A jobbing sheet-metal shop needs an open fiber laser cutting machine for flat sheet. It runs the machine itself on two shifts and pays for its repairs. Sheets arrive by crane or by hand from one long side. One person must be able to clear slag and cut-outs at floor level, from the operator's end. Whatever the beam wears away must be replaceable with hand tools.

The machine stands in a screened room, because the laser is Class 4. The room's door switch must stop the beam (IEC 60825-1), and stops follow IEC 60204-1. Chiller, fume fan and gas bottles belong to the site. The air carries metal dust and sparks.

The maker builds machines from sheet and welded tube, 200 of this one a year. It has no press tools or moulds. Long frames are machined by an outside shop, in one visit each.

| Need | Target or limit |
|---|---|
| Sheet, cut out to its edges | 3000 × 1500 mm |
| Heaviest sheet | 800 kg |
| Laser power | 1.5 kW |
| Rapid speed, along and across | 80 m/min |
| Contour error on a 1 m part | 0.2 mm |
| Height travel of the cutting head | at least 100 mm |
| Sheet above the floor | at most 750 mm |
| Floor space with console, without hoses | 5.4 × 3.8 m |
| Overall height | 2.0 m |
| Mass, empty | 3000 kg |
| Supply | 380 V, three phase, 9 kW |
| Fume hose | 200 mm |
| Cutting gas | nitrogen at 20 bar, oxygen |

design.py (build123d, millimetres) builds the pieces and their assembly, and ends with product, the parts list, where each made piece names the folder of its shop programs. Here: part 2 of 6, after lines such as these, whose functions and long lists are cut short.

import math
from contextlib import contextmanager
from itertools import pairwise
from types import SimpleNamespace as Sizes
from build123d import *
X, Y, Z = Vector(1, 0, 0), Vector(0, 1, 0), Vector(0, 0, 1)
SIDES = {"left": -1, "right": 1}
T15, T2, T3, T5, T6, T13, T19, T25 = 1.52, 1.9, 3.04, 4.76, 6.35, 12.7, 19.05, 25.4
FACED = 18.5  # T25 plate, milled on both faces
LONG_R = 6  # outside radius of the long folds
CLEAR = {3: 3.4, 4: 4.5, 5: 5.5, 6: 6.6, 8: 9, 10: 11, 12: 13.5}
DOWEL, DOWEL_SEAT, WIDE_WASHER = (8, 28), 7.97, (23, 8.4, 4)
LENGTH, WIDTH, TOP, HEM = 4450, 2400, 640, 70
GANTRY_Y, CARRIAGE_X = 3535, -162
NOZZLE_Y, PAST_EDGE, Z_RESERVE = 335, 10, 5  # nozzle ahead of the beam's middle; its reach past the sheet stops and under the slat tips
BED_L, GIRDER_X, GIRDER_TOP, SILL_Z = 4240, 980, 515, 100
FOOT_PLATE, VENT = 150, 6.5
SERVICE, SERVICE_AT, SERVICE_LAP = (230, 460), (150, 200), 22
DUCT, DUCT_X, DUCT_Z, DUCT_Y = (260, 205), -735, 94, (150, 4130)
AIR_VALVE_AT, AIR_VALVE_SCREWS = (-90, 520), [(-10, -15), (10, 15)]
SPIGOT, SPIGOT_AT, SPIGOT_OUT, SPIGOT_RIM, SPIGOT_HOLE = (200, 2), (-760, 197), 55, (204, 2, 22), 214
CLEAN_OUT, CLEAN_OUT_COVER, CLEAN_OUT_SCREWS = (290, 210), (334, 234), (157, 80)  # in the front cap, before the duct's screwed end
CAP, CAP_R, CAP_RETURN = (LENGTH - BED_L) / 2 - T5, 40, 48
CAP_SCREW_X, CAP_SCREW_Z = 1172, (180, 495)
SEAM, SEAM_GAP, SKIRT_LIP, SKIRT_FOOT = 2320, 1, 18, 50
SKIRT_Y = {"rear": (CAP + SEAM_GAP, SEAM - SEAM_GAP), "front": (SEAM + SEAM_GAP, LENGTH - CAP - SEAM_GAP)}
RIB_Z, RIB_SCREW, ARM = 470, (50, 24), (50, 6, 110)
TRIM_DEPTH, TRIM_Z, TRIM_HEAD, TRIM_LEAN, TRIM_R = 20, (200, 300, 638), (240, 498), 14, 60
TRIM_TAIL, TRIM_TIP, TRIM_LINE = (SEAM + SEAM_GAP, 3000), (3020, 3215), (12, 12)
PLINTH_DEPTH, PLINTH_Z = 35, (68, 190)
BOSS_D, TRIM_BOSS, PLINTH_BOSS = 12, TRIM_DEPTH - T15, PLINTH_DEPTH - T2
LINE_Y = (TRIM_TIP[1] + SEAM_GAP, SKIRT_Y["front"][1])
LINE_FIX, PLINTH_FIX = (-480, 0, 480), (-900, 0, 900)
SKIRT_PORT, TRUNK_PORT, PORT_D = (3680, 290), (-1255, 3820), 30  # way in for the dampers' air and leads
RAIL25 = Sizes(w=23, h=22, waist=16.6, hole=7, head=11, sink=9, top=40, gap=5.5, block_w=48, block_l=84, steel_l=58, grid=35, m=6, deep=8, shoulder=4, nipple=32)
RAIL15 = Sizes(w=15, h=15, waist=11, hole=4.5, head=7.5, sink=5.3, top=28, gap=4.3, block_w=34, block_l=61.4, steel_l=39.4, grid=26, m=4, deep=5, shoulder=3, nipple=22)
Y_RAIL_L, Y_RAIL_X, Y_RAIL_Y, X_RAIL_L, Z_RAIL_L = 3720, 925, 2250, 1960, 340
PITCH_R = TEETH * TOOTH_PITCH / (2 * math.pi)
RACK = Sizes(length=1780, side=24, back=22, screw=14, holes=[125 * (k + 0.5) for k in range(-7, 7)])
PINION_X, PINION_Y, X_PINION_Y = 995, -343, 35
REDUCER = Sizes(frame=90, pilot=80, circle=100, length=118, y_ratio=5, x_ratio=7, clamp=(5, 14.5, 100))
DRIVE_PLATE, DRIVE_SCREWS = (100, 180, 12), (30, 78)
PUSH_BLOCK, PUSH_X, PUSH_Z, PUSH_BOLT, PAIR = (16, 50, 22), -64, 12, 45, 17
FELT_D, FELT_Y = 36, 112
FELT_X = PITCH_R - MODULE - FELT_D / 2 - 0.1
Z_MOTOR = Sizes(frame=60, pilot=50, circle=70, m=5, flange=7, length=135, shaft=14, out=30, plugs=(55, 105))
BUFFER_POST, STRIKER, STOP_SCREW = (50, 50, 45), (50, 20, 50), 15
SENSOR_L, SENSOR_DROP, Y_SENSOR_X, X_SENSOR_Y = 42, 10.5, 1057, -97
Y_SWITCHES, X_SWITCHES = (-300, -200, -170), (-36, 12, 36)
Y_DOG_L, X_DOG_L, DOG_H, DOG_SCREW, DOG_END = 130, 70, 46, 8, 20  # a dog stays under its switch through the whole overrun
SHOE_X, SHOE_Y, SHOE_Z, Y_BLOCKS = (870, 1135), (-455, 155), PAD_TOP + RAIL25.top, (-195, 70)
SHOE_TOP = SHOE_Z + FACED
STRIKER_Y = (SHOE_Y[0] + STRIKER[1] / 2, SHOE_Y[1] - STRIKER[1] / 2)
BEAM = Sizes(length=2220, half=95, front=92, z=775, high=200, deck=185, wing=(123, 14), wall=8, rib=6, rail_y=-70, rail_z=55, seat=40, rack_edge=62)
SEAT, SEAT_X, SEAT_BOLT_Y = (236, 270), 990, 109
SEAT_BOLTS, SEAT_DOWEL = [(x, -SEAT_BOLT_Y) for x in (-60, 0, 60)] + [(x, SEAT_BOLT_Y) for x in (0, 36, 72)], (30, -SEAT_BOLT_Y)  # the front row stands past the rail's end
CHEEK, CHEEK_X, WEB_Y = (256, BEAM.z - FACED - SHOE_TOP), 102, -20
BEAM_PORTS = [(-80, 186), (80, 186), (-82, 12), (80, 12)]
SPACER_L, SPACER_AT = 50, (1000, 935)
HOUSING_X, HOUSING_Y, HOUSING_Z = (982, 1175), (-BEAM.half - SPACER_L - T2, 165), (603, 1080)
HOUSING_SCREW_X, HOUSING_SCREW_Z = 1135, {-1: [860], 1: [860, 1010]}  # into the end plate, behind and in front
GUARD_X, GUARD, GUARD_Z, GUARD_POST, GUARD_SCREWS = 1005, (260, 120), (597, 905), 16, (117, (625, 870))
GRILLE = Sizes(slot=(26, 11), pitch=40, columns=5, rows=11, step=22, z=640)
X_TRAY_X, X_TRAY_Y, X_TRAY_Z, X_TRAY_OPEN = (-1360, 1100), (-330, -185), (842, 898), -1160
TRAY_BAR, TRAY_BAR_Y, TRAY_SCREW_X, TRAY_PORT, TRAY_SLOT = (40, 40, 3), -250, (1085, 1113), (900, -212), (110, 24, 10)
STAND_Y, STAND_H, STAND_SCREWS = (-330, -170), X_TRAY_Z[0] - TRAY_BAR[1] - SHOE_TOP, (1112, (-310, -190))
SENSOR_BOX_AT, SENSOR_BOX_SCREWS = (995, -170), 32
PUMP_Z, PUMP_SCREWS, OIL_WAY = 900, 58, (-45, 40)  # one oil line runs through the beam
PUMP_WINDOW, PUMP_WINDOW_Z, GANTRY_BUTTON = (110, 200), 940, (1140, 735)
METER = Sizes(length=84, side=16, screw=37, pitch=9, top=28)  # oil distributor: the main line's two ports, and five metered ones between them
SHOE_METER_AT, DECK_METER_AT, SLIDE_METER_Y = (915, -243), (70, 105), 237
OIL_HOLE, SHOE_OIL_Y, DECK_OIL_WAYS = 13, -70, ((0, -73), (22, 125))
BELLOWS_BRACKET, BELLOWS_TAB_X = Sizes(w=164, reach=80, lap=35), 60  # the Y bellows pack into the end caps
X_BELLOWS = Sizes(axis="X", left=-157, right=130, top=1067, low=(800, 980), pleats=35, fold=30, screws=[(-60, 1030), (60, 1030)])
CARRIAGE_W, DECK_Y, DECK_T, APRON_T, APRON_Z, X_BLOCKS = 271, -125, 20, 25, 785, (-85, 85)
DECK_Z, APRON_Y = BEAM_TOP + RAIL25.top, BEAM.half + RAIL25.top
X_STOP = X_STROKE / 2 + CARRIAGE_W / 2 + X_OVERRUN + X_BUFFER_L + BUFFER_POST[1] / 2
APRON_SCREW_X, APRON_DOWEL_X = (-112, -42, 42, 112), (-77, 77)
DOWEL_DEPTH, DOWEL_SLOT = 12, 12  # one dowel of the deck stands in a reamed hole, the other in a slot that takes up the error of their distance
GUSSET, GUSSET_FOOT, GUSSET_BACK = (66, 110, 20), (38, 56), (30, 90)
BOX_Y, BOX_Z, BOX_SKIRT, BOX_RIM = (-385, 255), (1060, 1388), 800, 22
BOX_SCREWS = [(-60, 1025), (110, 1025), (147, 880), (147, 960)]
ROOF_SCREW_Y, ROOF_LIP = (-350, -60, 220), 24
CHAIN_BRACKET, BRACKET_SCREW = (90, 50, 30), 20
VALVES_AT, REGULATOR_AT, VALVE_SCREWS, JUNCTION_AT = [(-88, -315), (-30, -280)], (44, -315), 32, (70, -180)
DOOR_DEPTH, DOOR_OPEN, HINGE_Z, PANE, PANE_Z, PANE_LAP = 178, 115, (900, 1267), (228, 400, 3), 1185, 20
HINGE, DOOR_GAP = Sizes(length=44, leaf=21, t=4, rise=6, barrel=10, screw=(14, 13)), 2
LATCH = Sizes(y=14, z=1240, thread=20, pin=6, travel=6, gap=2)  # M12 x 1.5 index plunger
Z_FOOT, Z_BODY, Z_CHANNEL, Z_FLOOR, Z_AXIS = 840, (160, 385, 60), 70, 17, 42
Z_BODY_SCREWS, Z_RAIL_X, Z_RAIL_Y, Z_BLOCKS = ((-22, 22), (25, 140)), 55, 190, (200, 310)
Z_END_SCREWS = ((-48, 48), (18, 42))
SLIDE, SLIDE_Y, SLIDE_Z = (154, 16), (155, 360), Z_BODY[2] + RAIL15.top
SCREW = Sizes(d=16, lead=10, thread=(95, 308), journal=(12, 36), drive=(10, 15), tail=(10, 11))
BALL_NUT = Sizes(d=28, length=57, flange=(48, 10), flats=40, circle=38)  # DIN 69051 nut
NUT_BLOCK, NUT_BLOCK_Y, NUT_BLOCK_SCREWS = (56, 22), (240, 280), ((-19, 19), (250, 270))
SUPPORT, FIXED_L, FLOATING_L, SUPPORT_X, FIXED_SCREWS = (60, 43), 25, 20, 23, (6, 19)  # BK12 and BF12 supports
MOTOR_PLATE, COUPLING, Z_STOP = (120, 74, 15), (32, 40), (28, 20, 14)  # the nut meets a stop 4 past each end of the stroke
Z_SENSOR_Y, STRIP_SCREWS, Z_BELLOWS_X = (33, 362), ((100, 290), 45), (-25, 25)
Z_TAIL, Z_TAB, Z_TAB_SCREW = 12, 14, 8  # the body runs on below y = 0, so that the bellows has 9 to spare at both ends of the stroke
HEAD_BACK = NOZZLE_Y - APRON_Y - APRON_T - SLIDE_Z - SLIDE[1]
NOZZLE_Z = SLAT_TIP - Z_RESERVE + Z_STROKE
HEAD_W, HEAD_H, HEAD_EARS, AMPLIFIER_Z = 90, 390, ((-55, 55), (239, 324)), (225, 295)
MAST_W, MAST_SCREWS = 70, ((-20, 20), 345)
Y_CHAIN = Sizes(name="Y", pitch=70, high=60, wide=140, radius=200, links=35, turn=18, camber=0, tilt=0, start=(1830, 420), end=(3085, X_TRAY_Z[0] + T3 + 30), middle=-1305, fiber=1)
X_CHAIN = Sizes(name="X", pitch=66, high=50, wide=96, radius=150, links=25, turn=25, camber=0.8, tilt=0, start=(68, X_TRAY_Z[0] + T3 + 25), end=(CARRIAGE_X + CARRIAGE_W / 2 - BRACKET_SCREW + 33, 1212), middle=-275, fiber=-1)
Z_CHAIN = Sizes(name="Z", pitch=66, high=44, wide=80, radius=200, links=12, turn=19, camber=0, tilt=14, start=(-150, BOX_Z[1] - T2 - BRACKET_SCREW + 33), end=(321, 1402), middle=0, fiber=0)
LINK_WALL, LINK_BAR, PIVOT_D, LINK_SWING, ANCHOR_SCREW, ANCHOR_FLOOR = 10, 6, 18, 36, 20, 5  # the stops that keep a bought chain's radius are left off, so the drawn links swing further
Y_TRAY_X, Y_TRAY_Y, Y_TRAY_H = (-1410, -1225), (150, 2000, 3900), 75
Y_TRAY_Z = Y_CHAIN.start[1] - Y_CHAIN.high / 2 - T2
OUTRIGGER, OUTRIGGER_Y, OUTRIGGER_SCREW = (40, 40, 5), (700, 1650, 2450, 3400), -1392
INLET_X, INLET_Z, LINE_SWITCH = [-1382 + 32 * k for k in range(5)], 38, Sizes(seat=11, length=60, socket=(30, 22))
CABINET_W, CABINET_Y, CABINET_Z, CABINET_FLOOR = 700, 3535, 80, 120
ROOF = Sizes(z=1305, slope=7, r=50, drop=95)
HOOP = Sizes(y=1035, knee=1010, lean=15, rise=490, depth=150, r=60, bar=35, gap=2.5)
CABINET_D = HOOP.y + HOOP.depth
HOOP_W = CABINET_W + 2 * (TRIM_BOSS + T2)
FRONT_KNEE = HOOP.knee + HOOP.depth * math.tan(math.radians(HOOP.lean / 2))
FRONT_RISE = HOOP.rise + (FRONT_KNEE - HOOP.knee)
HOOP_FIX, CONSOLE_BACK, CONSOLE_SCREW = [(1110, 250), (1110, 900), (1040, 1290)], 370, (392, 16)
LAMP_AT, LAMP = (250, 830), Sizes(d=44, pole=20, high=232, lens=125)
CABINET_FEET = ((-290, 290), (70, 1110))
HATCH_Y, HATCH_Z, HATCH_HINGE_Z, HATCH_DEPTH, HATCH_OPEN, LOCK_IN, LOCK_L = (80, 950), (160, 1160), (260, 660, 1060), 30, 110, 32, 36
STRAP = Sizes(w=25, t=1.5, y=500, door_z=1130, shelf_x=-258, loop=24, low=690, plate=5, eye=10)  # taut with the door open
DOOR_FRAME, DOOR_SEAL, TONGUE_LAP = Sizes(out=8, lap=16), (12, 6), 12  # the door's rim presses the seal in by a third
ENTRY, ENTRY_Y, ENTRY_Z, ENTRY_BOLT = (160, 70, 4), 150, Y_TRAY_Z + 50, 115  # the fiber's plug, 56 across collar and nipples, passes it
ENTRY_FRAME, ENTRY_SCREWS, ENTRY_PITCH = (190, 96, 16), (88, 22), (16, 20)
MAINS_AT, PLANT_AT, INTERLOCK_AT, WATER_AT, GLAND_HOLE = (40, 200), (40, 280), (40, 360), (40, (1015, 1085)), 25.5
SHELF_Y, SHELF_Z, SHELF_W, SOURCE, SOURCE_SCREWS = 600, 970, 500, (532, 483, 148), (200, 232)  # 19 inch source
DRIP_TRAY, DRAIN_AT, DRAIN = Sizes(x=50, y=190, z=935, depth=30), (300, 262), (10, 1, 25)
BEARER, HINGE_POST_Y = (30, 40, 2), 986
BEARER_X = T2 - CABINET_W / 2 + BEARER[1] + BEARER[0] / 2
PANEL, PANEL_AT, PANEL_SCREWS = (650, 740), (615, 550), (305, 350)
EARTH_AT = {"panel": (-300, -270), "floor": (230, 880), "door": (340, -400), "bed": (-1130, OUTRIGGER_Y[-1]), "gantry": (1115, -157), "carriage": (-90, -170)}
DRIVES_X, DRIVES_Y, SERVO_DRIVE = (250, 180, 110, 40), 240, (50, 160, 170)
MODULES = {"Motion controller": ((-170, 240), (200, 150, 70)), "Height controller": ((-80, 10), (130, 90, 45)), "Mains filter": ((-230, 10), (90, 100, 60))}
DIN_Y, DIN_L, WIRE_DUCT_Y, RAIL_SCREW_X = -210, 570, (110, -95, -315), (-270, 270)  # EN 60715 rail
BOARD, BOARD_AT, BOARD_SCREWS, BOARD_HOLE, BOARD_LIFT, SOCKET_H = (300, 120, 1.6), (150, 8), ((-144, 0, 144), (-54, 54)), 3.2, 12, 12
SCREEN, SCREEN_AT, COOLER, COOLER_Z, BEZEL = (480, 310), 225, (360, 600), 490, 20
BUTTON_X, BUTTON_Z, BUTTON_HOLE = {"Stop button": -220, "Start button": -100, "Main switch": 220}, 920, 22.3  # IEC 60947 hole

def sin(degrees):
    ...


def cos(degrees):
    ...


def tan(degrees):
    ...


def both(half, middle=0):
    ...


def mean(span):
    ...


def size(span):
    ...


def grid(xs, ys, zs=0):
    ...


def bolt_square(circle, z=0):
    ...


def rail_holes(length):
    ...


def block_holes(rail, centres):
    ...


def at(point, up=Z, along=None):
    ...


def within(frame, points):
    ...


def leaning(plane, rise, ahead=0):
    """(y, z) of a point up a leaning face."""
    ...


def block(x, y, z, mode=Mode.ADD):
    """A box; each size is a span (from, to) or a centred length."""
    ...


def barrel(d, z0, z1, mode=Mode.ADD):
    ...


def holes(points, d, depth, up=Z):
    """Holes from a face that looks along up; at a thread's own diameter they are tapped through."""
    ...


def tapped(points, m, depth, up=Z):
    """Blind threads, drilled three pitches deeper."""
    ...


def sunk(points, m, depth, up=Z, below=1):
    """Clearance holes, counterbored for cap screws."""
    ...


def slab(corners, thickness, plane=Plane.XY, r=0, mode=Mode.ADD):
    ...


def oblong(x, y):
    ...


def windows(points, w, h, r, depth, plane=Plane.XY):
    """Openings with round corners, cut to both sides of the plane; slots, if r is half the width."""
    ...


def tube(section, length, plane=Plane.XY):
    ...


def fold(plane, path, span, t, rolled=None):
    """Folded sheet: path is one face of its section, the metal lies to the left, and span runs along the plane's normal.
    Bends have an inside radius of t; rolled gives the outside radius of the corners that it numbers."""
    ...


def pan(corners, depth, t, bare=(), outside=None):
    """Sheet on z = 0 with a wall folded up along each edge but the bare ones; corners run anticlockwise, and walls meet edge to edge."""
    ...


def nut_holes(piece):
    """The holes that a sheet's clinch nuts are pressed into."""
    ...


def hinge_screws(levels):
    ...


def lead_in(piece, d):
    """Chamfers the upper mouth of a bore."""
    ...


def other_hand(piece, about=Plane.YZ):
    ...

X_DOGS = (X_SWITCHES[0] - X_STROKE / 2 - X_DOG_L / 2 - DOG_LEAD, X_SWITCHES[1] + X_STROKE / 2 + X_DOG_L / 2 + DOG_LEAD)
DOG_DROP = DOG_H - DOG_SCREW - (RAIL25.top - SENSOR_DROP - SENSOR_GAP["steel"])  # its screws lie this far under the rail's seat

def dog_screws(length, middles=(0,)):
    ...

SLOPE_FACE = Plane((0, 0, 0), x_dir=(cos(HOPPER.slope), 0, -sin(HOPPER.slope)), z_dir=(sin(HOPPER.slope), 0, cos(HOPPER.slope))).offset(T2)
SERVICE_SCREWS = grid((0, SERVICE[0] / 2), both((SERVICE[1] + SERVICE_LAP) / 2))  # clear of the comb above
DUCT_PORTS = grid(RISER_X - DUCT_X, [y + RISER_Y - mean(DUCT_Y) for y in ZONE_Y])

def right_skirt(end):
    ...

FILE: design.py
def left_skirt(end):
    (y0, y1), middle = SKIRT_Y[end], mean(SKIRT_Y[end])
    with BuildPart() as skirt:
        mirror(right_skirt(end), Plane.YZ)
        windows([(y - middle, Y_TRAY_Z - 32) for y in OUTRIGGER_Y if y0 < y < y1], OUTRIGGER[0] + 6, OUTRIGGER[1] + 30, 3, T2, Plane.YZ)
        if end == "front":
            holes([(0, SKIRT_PORT[0] - middle, SKIRT_PORT[1])], PORT_D, T2, -X)
    return skirt.part


def make_right_rear_skirt():
    return right_skirt("rear")


def make_right_front_skirt():
    return right_skirt("front")


def make_left_rear_skirt():
    return left_skirt("rear")


def make_left_front_skirt():
    return left_skirt("front")


def make_skirt_rib():
    high = TOP - RIB_Z - LONG_R - 1
    with BuildPart() as rib:
        pan([(0, 0), (80, 0), (80, 30), (20, 100), (20, high), (0, high)], 45, T2, bare=(1, 2, 3, 4))
        holes([(RIB_SCREW[0], 0, RIB_SCREW[1])], 7.5, T2, -Y)
    return rib.part


TRIM_NOOK = TRIM_HEAD[1] + (TRIM_Z[2] - TRIM_Z[1]) * tan(TRIM_LEAN)
TRIM_CENTRE = (TRIM_NOOK + TRIM_R * tan(45 - TRIM_LEAN / 2), TRIM_Z[1] + TRIM_R)


def make_left_trim():
    (low, waist, top), (y, z), end = TRIM_Z, TRIM_CENTRE, SKIRT_Y["rear"][1]
    heel = TRIM_HEAD[0] + (top - low) * tan(TRIM_LEAN)
    with BuildPart() as trim:
        pan([(heel, low), (end, low), (end, waist), (y, waist), (y - TRIM_R * cos(TRIM_LEAN), z - TRIM_R * sin(TRIM_LEAN)), (TRIM_HEAD[1], top), (TRIM_HEAD[0], top)], TRIM_DEPTH, T15, (3,), LONG_R)
        holes([(y, z, T15)], 2 * TRIM_R, T15)
    return trim.part


def make_right_trim():
    return other_hand(make_left_trim(), Plane.XY)


def make_trim_fillet():
    reach = 2 * TRIM_R
    with BuildPart() as strip:
        with BuildSketch():
            Circle(TRIM_R + T15)
            Circle(TRIM_R, mode=Mode.SUBTRACT)
            Polygon((0, 0), (-reach * cos(TRIM_LEAN), -reach * sin(TRIM_LEAN)), (0, -reach), align=None, mode=Mode.INTERSECT)
        extrude(amount=TRIM_BOSS)
    return strip.part


def make_trim_tail():
    with BuildPart() as tail:
        pan(oblong(size(TRIM_TAIL), size(TRIM_Z)), TRIM_DEPTH, T15, outside=LONG_R)
    return tail.part


def make_trim_tip():
    with BuildPart() as tip:
        pan(oblong(size(TRIM_TIP), size(TRIM_Z)), TRIM_DEPTH, T15, outside=LONG_R)
    return tip.part


def make_trim_line():
    with BuildPart() as line:
        block(size(LINE_Y), TRIM_LINE[1], (0, TRIM_LINE[0]))
        tapped(grid(LINE_FIX, 0, TRIM_LINE[0]), 5, 7.4)
    return line.part


def plinth(end):
    with BuildPart() as strip:
        pan(oblong(size(SKIRT_Y[end]), size(PLINTH_Z)), PLINTH_DEPTH, T2, outside=LONG_R)
    return strip.part


def make_rear_plinth():
    return plinth("rear")


def make_front_plinth():
    return plinth("front")


def weld_boss(length):
    with BuildPart() as boss:
        barrel(BOSS_D, 0, length)
        tapped([(0, 0, length)], 5, 10)
    return boss.part


def make_short_boss():
    return weld_boss(TRIM_BOSS)


def make_long_boss():
    return weld_boss(PLINTH_BOSS)


def side_tray(span, bare):
    middle = mean(span)
    with BuildPart() as tray:
        pan(oblong(size(Y_TRAY_X), size(span) - SEAM_GAP), Y_TRAY_H, T2, bare, LONG_R)
        holes(grid(OUTRIGGER_SCREW - mean(Y_TRAY_X), [y - middle for y in OUTRIGGER_Y if span[0] < y < span[1]], T2), 6.5, T2)
    return tray.part


def make_y_chain_tray():
    with BuildPart() as tray:
        add(side_tray(Y_TRAY_Y[:2], (0, 2)))
        nut_holes("Y chain tray")
    return tray.part


def make_cable_trunk():
    span, half = Y_TRAY_Y[1:], size(Y_TRAY_X) / 2
    entry = CABINET_Y + ENTRY_Y - mean(span)
    with BuildPart() as trunk:
        add(side_tray(span, (0,)))
        windows([(entry, Y_TRAY_H)], ENTRY_FRAME[0] + 8, 2 * (Y_TRAY_Z + Y_TRAY_H - ENTRY_Z) + ENTRY[1], 8, T2, Plane.YZ.offset(-half))  # open at the top, so the lines are laid in
        holes(grid(-half, both(ENTRY_BOLT, entry), INLET_Z + 20), CLEAR[8], T2, -X)
        holes(grid([x - mean(Y_TRAY_X) for x in INLET_X], size(span) / 2, INLET_Z), 16.5, T3, Y)
        holes([(TRUNK_PORT[0] - mean(Y_TRAY_X), TRUNK_PORT[1] - mean(span), T2)], PORT_D, T2)
    return trunk.part


# Gantry


def drive_seat(frame, thickness):
    """What a plate needs to carry a rack drive: the reducer's window, wide holes to set the mesh, and threads for the push block and the felt wheel."""
    windows([(0, 0)], REDUCER.frame + 10, REDUCER.frame + 4, 8.5, thickness, Plane(frame))
    holes(within(frame, grid(*map(both, DRIVE_SCREWS), thickness)), 12.5, thickness)
    holes(within(frame, grid(PUSH_X, both(PAIR), thickness)), 6, thickness)
    holes(within(frame, [(FELT_X, FELT_Y, thickness)]), 8, thickness)


def make_gantry_shoe():
    """x from the girder's middle. All holes go through, so the left shoe is the right one turned over."""
    with BuildPart() as shoe:
        slab(oblong((SHOE_X[0] - GIRDER_X, SHOE_X[1] - GIRDER_X), SHOE_Y), FACED, r=4)
        drive_seat(Pos(PINION_X - GIRDER_X, PINION_Y), FACED)
        holes(block_holes(RAIL25, grid(Y_RAIL_X - GIRDER_X, Y_BLOCKS, FACED)), CLEAR[6], FACED)
        holes(grid(both(STOP_SCREW), STRIKER_Y, FACED), CLEAR[10], FACED)
        holes(grid(both(BELLOWS_TAB_X), STRIKER_Y, FACED), 5, FACED)
        holes(grid(both(METER.screw, SHOE_METER_AT[0] - GIRDER_X), SHOE_METER_AT[1], FACED), 4, FACED)
        holes([(Y_RAIL_X - GIRDER_X, SHOE_OIL_Y, FACED)], OIL_HOLE, FACED)
        holes(grid(both(GUARD_SCREWS[0], GUARD_X - GIRDER_X), SHOE_Y[0] + T2 + GUARD_POST / 2, FACED), CLEAR[6], FACED)
        holes(grid(STAND_SCREWS[0] - GIRDER_X, STAND_SCREWS[1], FACED), 6, FACED)
        holes(grid(Y_SENSOR_X - GIRDER_X, Y_SWITCHES, FACED), 12, FACED)
        holes(grid(both(SENSOR_BOX_SCREWS, SENSOR_BOX_AT[0] - GIRDER_X), SENSOR_BOX_AT[1], FACED), 4, FACED)
        holes([(EARTH_AT["gantry"][0] - GIRDER_X, EARTH_AT["gantry"][1], FACED)], 5, FACED)
    return shoe.part


def make_upright_cheek():
    with BuildPart() as cheek:
        block(T13, CHEEK[0], (0, CHEEK[1]))
        holes(grid(T13 / 2, both(78), CHEEK[1] / 2), 50, T13, X)
    return cheek.part


def make_upright_web():
    with BuildPart() as web:
        block(2 * CHEEK_X - T13, T13, (0, CHEEK[1]))
        holes([(0, T13 / 2, CHEEK[1] / 2)], 70, T13, Y)
    return web.part


def make_beam_seat():
    with BuildPart() as seat:
        slab(oblong(*SEAT), FACED, r=4)
        holes([(x, y, FACED) for x, y in SEAT_BOLTS], 10, FACED)
        holes([(*SEAT_DOWEL, FACED)], DOWEL[0], FACED)
        holes(grid(both(RAIL25.grid / 2, Y_RAIL_X - SEAT_X), both(RAIL25.grid / 2, Y_BLOCKS[1]), FACED), 15, FACED)  # a driver reaches the front block's screws
    return seat.part


# Where the top rail, the rack and the front rail bear on their shoulders
BEAM_SHOULDERS = (BEAM.rail_y + RAIL25.w / 2, X_PINION_Y + PITCH_R + RACK.back, BEAM.rail_z - RAIL25.w / 2)


def beam_section(stock=0):
    """The extrusion's outline and chambers; stock stands on the faces that are milled."""
    b, (wing, wing_t) = BEAM, BEAM.wing
    seat0, seat1 = both(b.seat / 2, b.rail_z)
    rail_edge, top, waist = b.rail_y + b.seat / 2, b.high + stock, 100
    (rail, rack, ledge), crest, nose = BEAM_SHOULDERS, b.high + RAIL25.shoulder, b.half + RAIL25.shoulder
    outline = [(-wing, -stock), (wing, -stock), (wing, wing_t), (b.front, wing_t), (b.front, seat0), (nose, seat0), (nose, ledge + stock), (b.half + stock, ledge + stock), (b.half + stock, seat1),
               (b.front, seat1), (b.front, crest), (rack - stock, crest), (rack - stock, top), (b.rack_edge, top), (b.rack_edge, b.deck),
               (rail_edge, b.deck), (rail_edge, crest), (rail - stock, crest), (rail - stock, top), (-b.half, top), (-b.half, wing_t), (-wing, wing_t)]
    back, front, rib, roof, boss = b.wall - b.half, b.front - b.wall, b.rib / 2, b.deck - 10, 14
    chambers = [oblong((back, -rib), (waist + rib, roof)), oblong((rib, front), (waist + rib, roof)),
                [(back + 2 * boss, b.wall), (-rib, b.wall), (-rib, waist - rib), (back, waist - rib), (back, b.wall + 2 * boss)],
                [(rib, b.wall), (front - boss, b.wall), (front - boss, seat1), (front, seat1 + boss), (front, waist - rib), (rib, waist - rib)]]
    return outline, chambers


def wing_bolts(side):
    return [(side * (SEAT_X + x), y, BEAM.wing[1]) for x, y in SEAT_BOLTS]


def make_beam():
    outline, chambers = beam_section()
    end = Plane.YZ.offset(-BEAM.length / 2)
    with BuildPart() as beam:
        slab(outline, BEAM.length, end)
        for chamber in chambers:
            slab(chamber, BEAM.length, end, mode=Mode.SUBTRACT)
        tapped(grid(rail_holes(X_RAIL_L), BEAM.rail_y, BEAM.high), 6, 15)
        tapped(grid(rail_holes(X_RAIL_L), BEAM.half, BEAM.rail_z), 6, 15, Y)
        tapped(grid(RACK.holes, X_PINION_Y + PITCH_R + RACK.screw, BEAM.high), 6, 15)
        holes(grid([v for x in both(X_STOP) for v in both(STOP_SCREW, x)], both(STOP_SCREW), BEAM.deck), 8, 10)
        tapped(grid(dog_screws(X_DOG_L, X_DOGS), -BEAM.half, BEAM.high - DOG_DROP), 5, 10, -Y)
        for side in SIDES.values():
            holes(wing_bolts(side), CLEAR[10], BEAM.wing[1])
            holes([(side * (SEAT_X + SEAT_DOWEL[0]), SEAT_DOWEL[1], BEAM.wing[1])], DOWEL_SEAT, BEAM.wing[1])
            tapped([(side * BEAM.length / 2, y, z) for y, z in BEAM_PORTS], 6, 15, X * side)
            holes([(side * SPACER_AT[0], -BEAM.half, SPACER_AT[1] - BEAM.z)], 5, BEAM.wall, -Y)
    return beam.part


def make_beam_end_plate():
    back, front, reach = HOUSING_Y[0] + T2, HOUSING_Y[1] - T2, 42
    with BuildPart() as plate:
        fold(Plane.XY, [(reach, front), (0, front), (0, back), (reach, back)], (2, X_BELLOWS.top - BEAM.z), T3)
        holes([(0, y, z) for y, z in BEAM_PORTS], CLEAR[6], T3, -X)
        holes([(0, -y, z - BEAM.z) for y, z in X_BELLOWS.screws], CLEAR[5], T3, -X)
        nut_holes("Beam end plate")
        holes([(0, *OIL_WAY)], PORT_D, T3, -X)
    return plate.part


def make_left_beam_end_plate():
    with BuildPart() as plate:
        mirror(make_beam_end_plate(), Plane.YZ)
        nut_holes("Left beam end plate")
    return plate.part


def housing_screws(way):
    return [(HOUSING_SCREW_X, z) for z in HOUSING_SCREW_Z[way]] + [SPACER_AT] * (way < 0)


def beam_housing(side):
    half, depth, high = size(HOUSING_Y) / 2, size(HOUSING_X), size(HOUSING_Z)
    with BuildPart() as housing:
        fold(Plane.XY, [(-depth, -half), (0, -half), (0, half), (-depth, half)], (0, high - T2), T2)
        for way in (-1, 1):
            holes([(x - HOUSING_X[1], side * way * half, z - HOUSING_Z[0]) for x, z in housing_screws(way)], CLEAR[5], T2, Y * side * way)
        holes([(GANTRY_BUTTON[0] - HOUSING_X[1], side * half, GANTRY_BUTTON[1] - HOUSING_Z[0])], BUTTON_HOLE, T2, Y * side)
    return housing.part


def make_beam_housing():
    return beam_housing(SIDES["right"])


def make_pump_housing():
    """The left housing: the oil is seen and topped up through its window."""
    with BuildPart() as housing:
        add(beam_housing(SIDES["left"]))
        windows([(mean(HOUSING_Y), PUMP_WINDOW_Z - HOUSING_Z[0])], *PUMP_WINDOW, 12, T2, Plane.YZ)
    return housing.part


def make_housing_lid():
    with BuildPart() as lid:
        slab(oblong((-size(HOUSING_X), 0), size(HOUSING_Y)), T2, r=2 * T2)
    return lid.part


def make_motor_guard():
    """Lying on its perforated face, with y up from its lower edge."""
    g = GRILLE
    slots = [(g.pitch * (k - (g.columns - row % 2 - 1) / 2), g.z - GUARD_Z[0] + row * g.step) for row in range(g.rows) for k in range(g.columns - row % 2)]
    with BuildPart() as guard:
        pan(oblong(GUARD[0], (0, size(GUARD_Z))), GUARD[1], T2, bare=(0,))
        windows(slots, g.slot[1], g.slot[0], g.slot[1] / 2, T2)
        holes(grid(both(GUARD_SCREWS[0]), [z - GUARD_Z[0] for z in GUARD_SCREWS[1]], T2), CLEAR[5], T2)
    return guard.part


def make_guard_post():
    with BuildPart() as post:
        block(GUARD_POST, GUARD_POST, (0, GUARD_SCREWS[1][1] + 15 - SHOE_TOP))
        tapped([(0, 0, 0)], 6, 14, -Z)
        holes(grid(0, -GUARD_POST / 2, [z - SHOE_TOP for z in GUARD_SCREWS[1]]), 5, GUARD_POST, -Y)
    return post.part


def make_tray_stand():
    high, middle = STAND_H, mean(STAND_Y)
    feet = [y - middle for y in STAND_SCREWS[1]]
    with BuildPart() as stand:
        fold(Plane.XZ, [(-40, 0), (0, 0), (0, high), (-65, high)], size(STAND_Y), T3)
        holes(grid(STAND_SCREWS[0] - SHOE_X[1], feet, T3), 7, T3)
        holes(grid(STAND_SCREWS[0] - SHOE_X[1], feet, high), 13, T3)  # for the driver
        nut_holes("Tray stand")
    return stand.part


TRAY_SCREWS = [side * x for side in SIDES.values() for x in TRAY_SCREW_X]


def make_tray_bar():
    with BuildPart() as bar:
        tube(TRAY_BAR, 2 * SHOE_X[1], Plane.YZ)
        holes(grid(TRAY_SCREWS, 0, TRAY_BAR[1] / 2), 13, TRAY_BAR[2])
        holes(grid(TRAY_SCREWS, 0, -TRAY_BAR[1] / 2), CLEAR[6], TRAY_BAR[2], -Z)
        holes([(X_CHAIN.start[0] - X_CHAIN.pitch / 2, X_CHAIN.middle + ANCHOR_SCREW - TRAY_BAR_Y, TRAY_BAR[1] / 2)], 13, TRAY_BAR[2])  # clears a nut of the chain's anchor
    return bar.part


Y_ANCHOR = Y_CHAIN.end[0] + Y_CHAIN.pitch / 2 - GANTRY_Y


def make_x_chain_tray():
    """With its four screws out it lifts, chains and all, far enough to draw a Y motor."""
    (back, front), high = X_TRAY_Y, size(X_TRAY_Z)
    with BuildPart() as tray:
        fold(Plane.YZ, [(back, high), (back, 0), (back + 20, 0)], (X_TRAY_OPEN, X_TRAY_X[1]), T3)
        fold(Plane.YZ, [(back + 3 * T3, 0), (front, 0), (front, high)], X_TRAY_X, T3)
        block((X_TRAY_X[0], X_TRAY_OPEN - 10), (Y_ANCHOR - 20, back + 20), (0, T3))  # carries the Y chain's moving end
        nut_holes("X chain tray")
        holes(grid(TRAY_SCREWS, TRAY_BAR_Y, T3), 13, T3)
        windows(grid(both(TRAY_PORT[0]), TRAY_PORT[1]), *TRAY_SLOT, T3)
    return tray.part


def make_striker():
    with BuildPart() as striker:
        block(*STRIKER[:2], (-STRIKER[2], 0))
        tapped(grid(both(STOP_SCREW), 0), 10, 20)
    return striker.part


def make_drive_plate():
    w, length, t = DRIVE_PLATE
    with BuildPart() as plate:
        slab(oblong(w, length), t, r=6)
        holes([(0, 0, t)], REDUCER.pilot, t)
        lead_in(plate, REDUCER.pilot)
        sunk(bolt_square(REDUCER.circle), 6, t, -Z)
        holes(grid(*map(both, DRIVE_SCREWS), t), 8, t)
    return plate.part


def make_push_block():
    with BuildPart() as push:
        block(*PUSH_BLOCK[:2], (0, PUSH_BLOCK[2]))
        holes(grid(0, both(PAIR), PUSH_BLOCK[2]), CLEAR[6], PUSH_BLOCK[2])
        holes([(PUSH_BLOCK[0] / 2, 0, PUSH_Z)], 8, PUSH_BLOCK[0], X)
    return push.part


def make_pinion_washer():
    with BuildPart() as washer:
        barrel(32, 0, T5)
        holes([(0, 0, T5)], CLEAR[8], T5)
    return washer.part


# Carriage and Z unit

X_DRIVE = Pos(0, X_PINION_Y) * Rot(0, 0, 90)
X_STRIKERS = both(CARRIAGE_W / 2 - STRIKER[1] / 2)


def make_carriage_deck():
    t, seam = DECK_T, APRON_Y + APRON_T / 2
    with BuildPart() as deck:
        slab(oblong(CARRIAGE_W, (DECK_Y, APRON_Y + APRON_T)), t, r=3)
        drive_seat(X_DRIVE, t)
        sunk(block_holes(RAIL25, grid(X_BLOCKS, BEAM.rail_y, t)), 6, t)
        holes(grid(X_STRIKERS, both(STOP_SCREW), t), CLEAR[10], t)
        holes([(x, y, t) for x, y in DECK_OIL_WAYS], OIL_HOLE, t)
        tapped(grid(both(METER.screw, DECK_METER_AT[0]), DECK_METER_AT[1], t), 4, 11)
        sunk(grid(APRON_SCREW_X, seam, t), 8, t)
        holes(grid(APRON_DOWEL_X, seam, t), DOWEL_SEAT, t)
        holes(grid(0, [APRON_Y + APRON_T - y for y in GUSSET_FOOT], t), CLEAR[6], t)
        holes(grid(X_SWITCHES, X_SENSOR_Y, t), 12, t)
        for side in SIDES.values():
            tapped([(side * CARRIAGE_W / 2, y, z - DECK_Z) for y, z in BOX_SCREWS[:2]], 5, 12, X * side)
    return deck.part


def make_carriage_apron():
    """Lying on its back, with y up from the Z unit's lower end."""
    t, top, (hole_x, slot_x) = APRON_T, DECK_Z - Z_FOOT, APRON_DOWEL_X
    with BuildPart() as apron:
        slab(oblong(CARRIAGE_W, (APRON_Z - Z_FOOT, top)), t, r=3)
        windows(grid(both(78), 80), 60, 90, 12, t)
        sunk(block_holes(RAIL25, grid(X_BLOCKS, BEAM.z + BEAM.rail_z - Z_FOOT, t)), 6, t)
        tapped(grid(*Z_BODY_SCREWS, t), 6, 14)
        tapped(grid(APRON_SCREW_X, top, t / 2), 8, 18, Y)
        holes([(hole_x, top, t / 2)], DOWEL[0], DOWEL_DEPTH, Y)
        windows([(slot_x, t / 2)], DOWEL_SLOT, DOWEL[0], DOWEL[0] / 2, DOWEL_DEPTH, Plane.XZ.offset(-top))
        for side in SIDES.values():
            tapped([(side * CARRIAGE_W / 2, z - Z_FOOT, y - APRON_Y) for y, z in BOX_SCREWS[2:]], 5, 12, X * side)
    return apron.part


def make_carriage_gusset():
    foot, back, t = GUSSET
    with BuildPart() as gusset:
        slab([(0, 0), (foot, 0), (foot, 24), (24, back), (0, back)], t, r=2)
        tapped(grid(GUSSET_FOOT, 0, t / 2), 6, 13, -Y)
        tapped(grid(0, GUSSET_BACK, t / 2), 6, 13, -X)
    return gusset.part


GUSSET_SCREW_Y = [DECK_Z + DECK_T - Z_FOOT + y for y in GUSSET_BACK]
SUPPORT_SCREW_Y = [SCREW.thread[0] - FLOATING_L / 2, *(SCREW.thread[1] + y for y in FIXED_SCREWS)]


def make_z_body():
    w, length, t = Z_BODY
    with BuildPart() as body:
        slab(oblong(w, (-Z_TAIL, length)), t + RAIL15.shoulder, r=3)
        block(2 * Z_RAIL_X + RAIL15.w, (-Z_TAIL, length), (t, t + RAIL15.shoulder), Mode.SUBTRACT)  # each rail bears on a shoulder
        block(Z_CHANNEL, (-Z_TAIL, length), (Z_FLOOR, t), Mode.SUBTRACT)
        sunk(grid(*Z_BODY_SCREWS, Z_FLOOR) + grid(0, GUSSET_SCREW_Y, Z_FLOOR), 6, Z_FLOOR)
        holes(grid(both(SUPPORT_X), SUPPORT_SCREW_Y, Z_FLOOR), 5, Z_FLOOR)
        tapped(grid(both(Z_RAIL_X), [Z_RAIL_Y + y for y in rail_holes(Z_RAIL_L)], t), 4, 12)
        tapped(grid(Z_END_SCREWS[0], length, Z_END_SCREWS[1]), 6, 14, Y)
        tapped(grid(Z_END_SCREWS[0], -Z_TAIL, Z_END_SCREWS[1][0]), 6, 14, -Y)
        tapped(grid(w / 2, *STRIP_SCREWS), 5, 10, X)
    return body.part


def make_z_motor_plate():
    w, depth, t = MOTOR_PLATE
    with BuildPart() as plate:
        slab(oblong(w, depth), t, r=4)
        holes([(0, 0, t)], Z_MOTOR.pilot, t)
        lead_in(plate, Z_MOTOR.pilot)
        holes(bolt_square(Z_MOTOR.circle, t), Z_MOTOR.m, t)
        sunk(grid(Z_END_SCREWS[0], [z - Z_AXIS for z in Z_END_SCREWS[1]], t), 6, t)
    return plate.part


def make_nut_block():
    high, reach = size(NUT_BLOCK_Y), SLIDE_Z - Z_AXIS
    with BuildPart() as nut_block:
        slab(oblong(NUT_BLOCK[0], (-NUT_BLOCK[1], reach)), high, r=2)
        holes([(0, 0, high)], BALL_NUT.d, high)
        lead_in(nut_block, BALL_NUT.d)
        tapped(bolt_square(BALL_NUT.circle, high), 5, 12)
        tapped(grid(NUT_BLOCK_SCREWS[0], reach, [y - NUT_BLOCK_Y[0] for y in NUT_BLOCK_SCREWS[1]]), 6, 13, Y)
    return nut_block.part


def make_z_slide():
    w, t = SLIDE
    with BuildPart() as slide:
        slab(oblong(w, SLIDE_Y), t, r=3)
        sunk(block_holes(RAIL15, grid(both(Z_RAIL_X), Z_BLOCKS, t)), 4, t, below=0.2)
        sunk(grid(*NUT_BLOCK_SCREWS, t), 6, t)
        holes(grid(HEAD_EARS[0], [NOZZLE_Z - Z_FOOT + z for z in HEAD_EARS[1]], t) + grid(*MAST_SCREWS, t), 6, t)
        holes(grid(Z_BELLOWS_X, SLIDE_Y[0] + Z_TAB_SCREW, t), 4, t)
        tapped(grid(-w / 2, both(METER.screw, SLIDE_METER_Y), t / 2), 4, 11, -X)
    return slide.part


def make_z_foot_plate():
    with BuildPart() as plate:
        slab(oblong(Z_BODY[0], (1, SLIDE_Z + SLIDE[1])), T3, r=4)
        holes(grid(Z_END_SCREWS[0], Z_END_SCREWS[1][0], T3), CLEAR[6], T3)
        holes(grid(Z_BELLOWS_X, SLIDE_Z - 18, T3), CLEAR[5], T3)
    return plate.part


def make_z_sensor_strip():
    level = SLIDE_Z + SLIDE[1] / 2
    with BuildPart() as strip:
        slab(oblong((Z_SENSOR_Y[0] - 18, Z_SENSOR_Y[1] + 18), (STRIP_SCREWS[1] - 12, level + 18)), T3, Plane.YZ, r=4)
        holes(grid(T3, *STRIP_SCREWS), CLEAR[5], T3, X)
        holes(grid(T3, Z_SENSOR_Y, level), 12, T3, X)
    return strip.part


def make_chain_mast():
    """Its top leans toward the chain, so that the fiber comes down into the head without a kink."""
    pivot = (0, Z_CHAIN.end[0] - NOZZLE_Y + HEAD_BACK, Z_CHAIN.end[1] - Z_FOOT - MAST_SCREWS[1])
    seat, screws = Plane(pivot, x_dir=-X, z_dir=(0, cos(Z_CHAIN.tilt), sin(Z_CHAIN.tilt))).offset(-Z_CHAIN.high / 2), -Z_CHAIN.pitch / 2
    with BuildPart() as mast:
        fold(Plane.YZ, [(T5, -15), (T5, 85), leaning(seat, screws - 30), leaning(seat, screws + 12)], MAST_W, T5)
        holes(grid(MAST_SCREWS[0], T5, 0), CLEAR[6], T5, Y)
        holes(within(seat.location, grid(both(ANCHOR_SCREW), screws)), 4, T5, seat.z_dir)
    return mast.part


def box_side():
    (back, front), (low, top) = BOX_Y, BOX_Z
    with BuildPart() as side:
        slab([(back + T2, low), (DECK_Y, low), (DECK_Y, DECK_Z), (APRON_Y, DECK_Z), (APRON_Y, BOX_SKIRT), (front, BOX_SKIRT), (front, top), (back + T2, top)], T2, Plane.YZ)
        holes([(T2, y, z) for y, z in BOX_SCREWS], CLEAR[5], T2, X)
        holes(grid(T2, ROOF_SCREW_Y, top - ROOF_LIP + 9), CLEAR[4], T2, X)
    return side.part


X_BELLOWS_EAR = X_BELLOWS.top + 12


def make_left_box_side():
    with BuildPart() as side:
        add(box_side())
        block((0, T2), (BOX_Y[1], BOX_Y[1] + DOOR_GAP), both(20, LATCH.z))  # the door stops here, with its latch pin over the slot
        nut_holes("Left box side")
    return side.part


def make_right_box_side():
    with BuildPart() as side:
        add(box_side())
        windows([(X_CHAIN.middle, X_CHAIN.end[1] + 2)], X_CHAIN.wide + 6, X_CHAIN.high + 8, 2, T2, Plane.YZ)
        nut_holes("Right box side")
    return side.part


def make_box_rim():
    w = CARRIAGE_W + 2 * T2
    with BuildPart() as rim:
        block(w, (0, T2), size(BOX_Z))
        windows([(0, 0)], w - 2 * BOX_RIM, size(BOX_Z) - 2 * BOX_RIM, 4, T2, Plane.XZ)
    return rim.part


def make_box_floor():
    with BuildPart() as floor:
        pan(oblong(CARRIAGE_W, (BOX_Y[0] + T2, DECK_Y)), BOX_RIM, T2, bare=(0, 2))
        nut_holes("Box floor")
    return floor.part


def make_box_roof():
    half = CARRIAGE_W / 2
    with BuildPart() as roof:
        fold(Plane.XZ, [(half, -ROOF_LIP), (half, 0), (-half, 0), (-half, -ROOF_LIP)], (-BOX_Y[1], -BOX_Y[0] - T2), T2)
        nut_holes("Box roof")
        windows([(0, Z_CHAIN.start[0] + 4)], Z_CHAIN.wide + 8, Z_CHAIN.high + 12, 2, T2)
        windows([(0, BOX_Y[1])], Z_CHAIN.wide + 16, 140, 6, T2)
    return roof.part


def make_chain_bracket():
    w, shelf, leg = CHAIN_BRACKET
    with BuildPart() as bracket:
        fold(Plane.XZ, [(shelf, 0), (0, 0), (0, -leg)], w, T3)
        nut_holes("Chain bracket")
    return bracket.part

def make_head_door():
    """Shut, with y from its open back."""
    half, (w, h, _) = CARRIAGE_W / 2 + T2, PANE
    face = Plane.XZ.offset(-DOOR_DEPTH)
    with BuildPart() as door:
        fold(Plane.XY, [(half, 0), (half, DOOR_DEPTH), (-half, DOOR_DEPTH), (-half, 0)], (BOX_SKIRT, BOX_Z[1]), T2, {1: 20, 2: 20})
        windows([(0, PANE_Z)], w - 2 * PANE_LAP, h - 2 * PANE_LAP, 10, T2, face)
        windows([(0, BOX_SKIRT)], 120, 220, 20, T2, face)  # the nozzle is seen through here
        holes([(-half, LATCH.y, LATCH.z)], 12.2, T2, -X)
        nut_holes("Head door")
    return door.part


def make_door_keeper():
    """Welded inside the box; the pin of the door's latch enters its slot."""
    reach = LATCH.thread - T2 + LATCH.gap + T3
    with BuildPart() as keeper:
        fold(Plane.XY, [(0, -32), (reach, -32), (reach, 11)], 30, T3)
        windows([(0, 0)], LATCH.pin + 1, 12, (LATCH.pin + 1) / 2, T3, Plane.YZ.offset(reach))
    return keeper.part


def make_door_pane():
    w, h, t = PANE
    with BuildPart() as pane:
        slab(oblong(w, h), t, r=6)
        holes(grid(both((w - PANE_LAP) / 2), both((h - PANE_LAP) / 2), t), 4.8, t)
    return pane.part


# Console cabinet

ROOF_PLANE = Plane((0, 0, ROOF.z), x_dir=-X, z_dir=(0, cos(ROOF.slope), sin(ROOF.slope)))
HOOP_BACK = Plane((0, HOOP.y, HOOP.knee), x_dir=-X, z_dir=(0, cos(HOOP.lean), sin(HOOP.lean)))
HOOP_FRONT = Plane((0, CABINET_D, FRONT_KNEE), x_dir=-X, z_dir=HOOP_BACK.z_dir)
LAMP_SEAT = ROOF_PLANE.location * at((-LAMP_AT[0], 0, LAMP_AT[1]), Y, -X)


def cabinet_side():
    eave = ROOF.z - ROOF.drop / cos(ROOF.slope)
    meet = (eave + HOOP.y * tan(ROOF.slope) - HOOP.knee) / (cos(HOOP.lean) + sin(HOOP.lean) * tan(ROOF.slope))
    corners = [(0, CABINET_Z), (CABINET_D, CABINET_Z), (CABINET_D, FRONT_KNEE), leaning(HOOP_FRONT, FRONT_RISE - HOOP.r), leaning(HOOP_BACK, HOOP.rise - HOOP.r), leaning(HOOP_BACK, meet), (0, eave)]
    with BuildPart() as side:
        slab(corners, T2, Plane.YZ)
        holes([(T2, y, z) for y, z in HOOP_FIX], CLEAR[5], T2, X)
        holes([(T2, *leaning(HOOP_BACK, CONSOLE_SCREW[0] + step, CONSOLE_SCREW[1])) for step in (0, 24)], CLEAR[4], T2, X)
    return side.part


def make_right_cabinet_side():
    with BuildPart() as side:
        add(cabinet_side())
        windows([(ENTRY_Y, ENTRY_Z)], *ENTRY, T2, Plane.YZ)
        holes(grid(T2, both(ENTRY_SCREWS[0], ENTRY_Y), both(ENTRY_SCREWS[1], ENTRY_Z)), CLEAR[4], T2, X)
        holes(grid(T2, both(ENTRY_BOLT, ENTRY_Y), Y_TRAY_Z + INLET_Z + 20), CLEAR[8], T2, X)
    return side.part


def make_left_cabinet_side():
    with BuildPart() as side:
        add(cabinet_side())
        windows([(mean(HATCH_Y), mean(HATCH_Z))], size(HATCH_Y), size(HATCH_Z), 2, T2, Plane.YZ)
        nut_holes("Left cabinet side")
        holes([(T2, *MAINS_AT), *grid(T2, *WATER_AT)], GLAND_HOLE, T2, X)
        holes([(T2, *PLANT_AT), (T2, *INTERLOCK_AT)], 16.5, T2, X)
    return side.part


def make_cabinet_back():
    with BuildPart() as back:
        with BuildSketch(Plane.XZ) as outline:
            Rectangle(CABINET_W, ROOF.z - CABINET_Z, align=(Align.CENTER, Align.MIN))
            fillet(outline.vertices().group_by(Axis.Y)[-1], ROOF.r)
        extrude(amount=T2)
    return back.part


def make_cabinet_roof():
    half = CABINET_W / 2
    with BuildPart() as roof:
        fold(ROOF_PLANE, [(half, -ROOF.drop), (half, 0), (-half, 0), (-half, -ROOF.drop)], (-ROOF.drop, CABINET_D), T2, {1: ROOF.r, 2: ROOF.r})
        split(bisect_by=Plane.XZ, keep=Keep.BOTTOM)
        split(bisect_by=HOOP_BACK.offset(-0.5), keep=Keep.BOTTOM)
        holes([LAMP_SEAT.position], 16.5, T2, ROOF_PLANE.y_dir)
    return roof.part


def make_cabinet_floor():
    """Upside down: its walls point to the ground."""
    with BuildPart() as floor:
        pan(oblong(CABINET_W - 2 * T2, (0, CABINET_D - T2)), CABINET_FLOOR - CABINET_Z, T3)
        holes(grid(*CABINET_FEET, T3), 12.5, T3)
        holes([(-DRAIN_AT[0], DRAIN_AT[1], T3)], GLAND_HOLE, T3)
        nut_holes("Cabinet floor")
    return floor.part


def panel_screws(outer, middle=0, z=0):
    return grid(both((outer[0] - BEZEL) / 2), both((outer[1] - BEZEL) / 2, middle), z)


CONSOLE_FACE = Plane((0, CABINET_D, 0), x_dir=-X, z_dir=Y)
CONSOLE_UNITS = ((HOOP_FRONT, SCREEN, SCREEN_AT), (CONSOLE_FACE, COOLER, COOLER_Z))


def make_console_front():
    with BuildPart() as front:
        fold(Plane.YZ, [(CABINET_D, CABINET_Z), (CABINET_D, FRONT_KNEE), leaning(HOOP_FRONT, FRONT_RISE - HOOP.bar - 1)], CABINET_W - 2 * T2, T2)
        for plane, outer, middle in CONSOLE_UNITS:
            windows([(0, middle)], outer[0] - 2 * BEZEL, outer[1] - 2 * BEZEL, 2, T2, plane)
        nut_holes("Console front")
        holes(within(CONSOLE_FACE.location, grid(list(BUTTON_X.values()), BUTTON_Z)), BUTTON_HOLE, T2, Y)
    return front.part


def make_console_back():
    w = CABINET_W - 2 * T2
    with BuildPart() as back:
        pan(oblong(w, (CONSOLE_BACK, HOOP.rise - HOOP.bar - 1)), 28, T2, bare=(0, 2))
        nut_holes("Console back")
    return back.part


def make_console_hoop():
    half, shoulder = HOOP_W / 2, HOOP.rise - 2 * HOOP.r
    leg = [(HOOP.y, CABINET_Z), (CABINET_D, CABINET_Z), (CABINET_D, FRONT_KNEE), leaning(HOOP_BACK, shoulder, HOOP.depth), leaning(HOOP_BACK, shoulder), (HOOP.y, HOOP.knee)]
    with BuildPart() as hoop:
        fold(HOOP_BACK, [(half, shoulder - 10), (half, HOOP.rise), (-half, HOOP.rise), (-half, shoulder - 10)], (0, HOOP.depth), T2, {1: HOOP.r, 2: HOOP.r})
        for x in (-half, half - T2):
            slab(leg, T2, Plane.YZ.offset(x))
    return hoop.part


def hoop_rim(plane, path, rise, ahead):
    """The arch that closes one face of the hoop, kinked at the knee."""
    half = HOOP_W / 2 - T2
    with BuildPart() as rim:
        for side in SIDES.values():
            fold(Plane.YZ, path, (side * (CABINET_W / 2 + HOOP.gap), side * half), T2)
        with BuildSketch(plane.offset(ahead)) as arch:
            Polygon(*oblong(2 * half, (rise - 2 * HOOP.r - 10, rise - T2)), align=None)
            fillet(arch.vertices().group_by(Axis.Y)[-1], HOOP.r - T2)
            Polygon(*oblong(CABINET_W + 2 * HOOP.gap, (0, rise - HOOP.bar)), align=None, mode=Mode.SUBTRACT)
        extrude(amount=T2)
    return rim.part


def make_rear_hoop_rim():
    return hoop_rim(HOOP_BACK, [leaning(HOOP_BACK, HOOP.rise - 2 * HOOP.r), (HOOP.y, HOOP.knee), (HOOP.y, CABINET_Z)], HOOP.rise, 0)


def make_front_hoop_rim():
    return hoop_rim(HOOP_FRONT, [(CABINET_D, CABINET_Z), (CABINET_D, FRONT_KNEE), leaning(HOOP_FRONT, FRONT_RISE - 2 * HOOP.r)], FRONT_RISE, -T2)


def make_cabinet_door():
    """Lying on its face, hinged at +x."""
    w, h = size(HATCH_Y) - 4, size(HATCH_Z) - 4
    with BuildPart() as door:
        pan(oblong(w, h), HATCH_DEPTH, T2)
        holes([(STRAP.y - mean(HATCH_Y), STRAP.door_z - mean(HATCH_Z), T2)], CLEAR[5], T2)
        nut_holes("Cabinet door")
        holes([(LOCK_IN - size(HATCH_Y) / 2, 0, T2)], BUTTON_HOLE, T2)
    return door.part


def make_door_frame():
    """A rebate welded behind the hatch: the seal lies in it, and the lock's tongue bears on its back."""
    w, h, f = size(HATCH_Y), size(HATCH_Z), DOOR_FRAME
    with BuildPart() as frame:
        pan(oblong(w + 2 * f.out, h + 2 * f.out), LOCK_L - T2, T2)
        windows([(0, 0)], w - 2 * f.lap, h - 2 * f.lap, 6, T2)
    return frame.part


def make_drip_tray():
    """Under the source's two water joints, which overhang the shelf; its corners are welded tight."""
    with BuildPart() as tray:
        pan(oblong((DRIP_TRAY.x, CABINET_W / 2 - T2), (DRIP_TRAY.y, SHELF_Y - SHELF_W / 2)), DRIP_TRAY.depth, T2)
        holes([(*DRAIN_AT, T2)], DRAIN[0] - 2 * DRAIN[1] - 0.5, T2)
    return tray.part


def make_drain_stub():
    d, wall, length = DRAIN
    with BuildPart() as stub:
        barrel(d, -length, 0)
        barrel(d - 2 * wall, -length, 0, Mode.SUBTRACT)
    return stub.part


def make_source_shelf():
    with BuildPart() as shelf:
        fold(Plane.YZ, [(SHELF_W / 2, -30), (SHELF_W / 2, 0), (-SHELF_W / 2, 0), (-SHELF_W / 2, -30)], (BEARER_X + BEARER[0], CABINET_W / 2 - T2), T3)
        block(both(BEARER[0], BEARER_X + BEARER[0] / 2), SHELF_W - 8 * T3, (-T3, 0))
        nut_holes("Source shelf")
    return shelf.part


def make_shelf_bearer():
    with BuildPart() as bearer:
        tube(BEARER, CABINET_D - T2, Plane.XZ)
        holes([(BEARER[0] / 2, 0, 0)], VENT, BEARER[2], X)
    return bearer.part


def make_hinge_post():
    """Stiffens the edge of the hatch that the door hangs on."""
    with BuildPart() as post:
        tube(BEARER, HATCH_Z[1] - CABINET_FLOOR)
    return post.part


def unit_screws(place, body, z=0):
    """A wall unit hangs on a lug above and a lug below its case."""
    return grid(place[0], both(body[1] / 2 + 8, place[1]), z)


def make_mounting_panel():
    units = [((x, DRIVES_Y), SERVO_DRIVE) for x in DRIVES_X] + list(MODULES.values())
    with BuildPart() as panel:
        slab(oblong(*PANEL), T5, Plane.XY.offset(-T5), r=5)
        holes(grid(*map(both, PANEL_SCREWS)), CLEAR[5], T5)
        holes([p for unit in units for p in unit_screws(*unit)] + grid(RAIL_SCREW_X, (DIN_Y, *WIRE_DUCT_Y)), 4, T5)
        holes(within(Pos(*BOARD_AT), grid(*BOARD_SCREWS)), 3, T5)
        nut_holes("Mounting panel")
    return panel.part


def make_relay_board():
    with BuildPart() as board:
        block(*BOARD[:2], (0, BOARD[2]))
        holes(grid(*BOARD_SCREWS, BOARD[2]), BOARD_HOLE, BOARD[2])
    return board.part


# Sheet too thin to tap has clinch nuts: thread, places on the face that the screws enter, the way that face looks, gauge
HOUSING_NUTS = {side: [(5, grid(side * (HOUSING_SCREW_X - BEAM.length / 2), y - way * T2, [z - BEAM.z for z in HOUSING_SCREW_Z[way]]), Y * way, T3) for y, way in zip(HOUSING_Y, (-1, 1))] for side in SIDES.values()}
CAP_NUTS = (6, grid(both(CAP_SCREW_X), CAP, CAP_SCREW_Z), Y, T2)
CLINCH_SEATS = {
    "Duct lid": [(4, [(x + AIR_VALVE_AT[0] + u, y + AIR_VALVE_AT[1] + v, T3) for x, y, _ in DUCT_PORTS for u, v in AIR_VALVE_SCREWS], Z, T3)],
    "Hopper grille": [(6, within(SLOPE_FACE.location * Pos(*SERVICE_AT), SERVICE_SCREWS), SLOPE_FACE.z_dir, T2)],
    "Rear cap": [CAP_NUTS],
    "Front cap": [CAP_NUTS, (5, grid(both(CLEAN_OUT_SCREWS[0], -DUCT_X), 0, both(CLEAN_OUT_SCREWS[1], SPIGOT_AT[1])), -Y, T2)],
    "Y chain tray": [(4, grid(both(ANCHOR_SCREW, Y_CHAIN.middle - mean(Y_TRAY_X)), Y_CHAIN.start[0] + Y_CHAIN.pitch / 2 - mean(Y_TRAY_Y[:2]), T2), Z, T2)],
    "Beam end plate": HOUSING_NUTS[1],
    "Left beam end plate": [*HOUSING_NUTS[-1], (5, grid(-T3, both(PUMP_SCREWS), PUMP_Z - BEAM.z), -X, T3)],
    "Tray stand": [(6, grid([x - SHOE_X[1] for x in TRAY_SCREW_X], TRAY_BAR_Y - mean(STAND_Y), STAND_H), Z, T3)],
    "X chain tray": [(4, grid(both(ANCHOR_SCREW, Y_CHAIN.middle), Y_ANCHOR, T3) + grid(X_CHAIN.start[0] - X_CHAIN.pitch / 2, both(ANCHOR_SCREW, X_CHAIN.middle), T3), Z, T3)],
    "Left box side": [(4, grid(0, both(PAIR), X_BELLOWS_EAR), -X, T2)],
    "Right box side": [(4, grid(T2, BOX_Y[1] + 1 - HINGE.screw[0], hinge_screws(HINGE_Z)), X, T2)],
    "Box floor": [(4, [(u, y, T2) for x, y in (*VALVES_AT, REGULATOR_AT, JUNCTION_AT) for u in both(VALVE_SCREWS, x)], Z, T2), (5, [(*EARTH_AT["carriage"], T2)], Z, T2)],
    "Box roof": [(4, grid(side * CARRIAGE_W / 2, ROOF_SCREW_Y, 9 - ROOF_LIP), X * side, T2) for side in SIDES.values()],
    "Chain bracket": [(4, grid(BRACKET_SCREW, both(ANCHOR_SCREW)), Z, T3)],
    "Head door": [(4, grid(both((PANE[0] - PANE_LAP) / 2), DOOR_DEPTH, both((PANE[1] - PANE_LAP) / 2, PANE_Z)), Y, T2), (4, grid(CARRIAGE_W / 2 + T2, HINGE.screw[0] - 1, hinge_screws(HINGE_Z)), X, T2)],
    "Cabinet floor": [(5, [(*EARTH_AT["floor"], 0)], -Z, T3)],
    "Left cabinet side": [(4, grid(0, HATCH_Y[1] - 1 + HINGE.screw[0], hinge_screws(HATCH_HINGE_Z)), -X, T2)],
    "Console front": [(4, within(plane.location, panel_screws(outer, middle)), plane.z_dir, T2) for plane, outer, middle in CONSOLE_UNITS],
    "Console back": [(4, grid(side * (CABINET_W / 2 - T2), (CONSOLE_SCREW[0], CONSOLE_SCREW[0] + 24), CONSOLE_SCREW[1]), X * side, T2) for side in SIDES.values()],
    "Cabinet door": [(4, grid(size(HATCH_Y) / 2 - 1 - HINGE.screw[0], [z - mean(HATCH_Z) for z in hinge_screws(HATCH_HINGE_Z)]), -Z, T2)],
    "Source shelf": [(5, grid(*map(both, SOURCE_SCREWS[::-1])) + [(STRAP.shelf_x, STRAP.y - SHELF_Y, 0)], Z, T3)],
    "Mounting panel": [(5, [(*EARTH_AT["panel"], 0)], Z, T5)],
}


# Bought guides and drives


def rail_section(rail, play=0):
    w, waist, h = rail.w / 2 + play, rail.waist / 2 + play, rail.h
    half = [(w, 0), (w, 0.45 * h), (waist, 0.58 * h), (waist, 0.68 * h), (w, 0.8 * h), (w, h + play)]
    return half + [(-y, z) for y, z in half[::-1]]
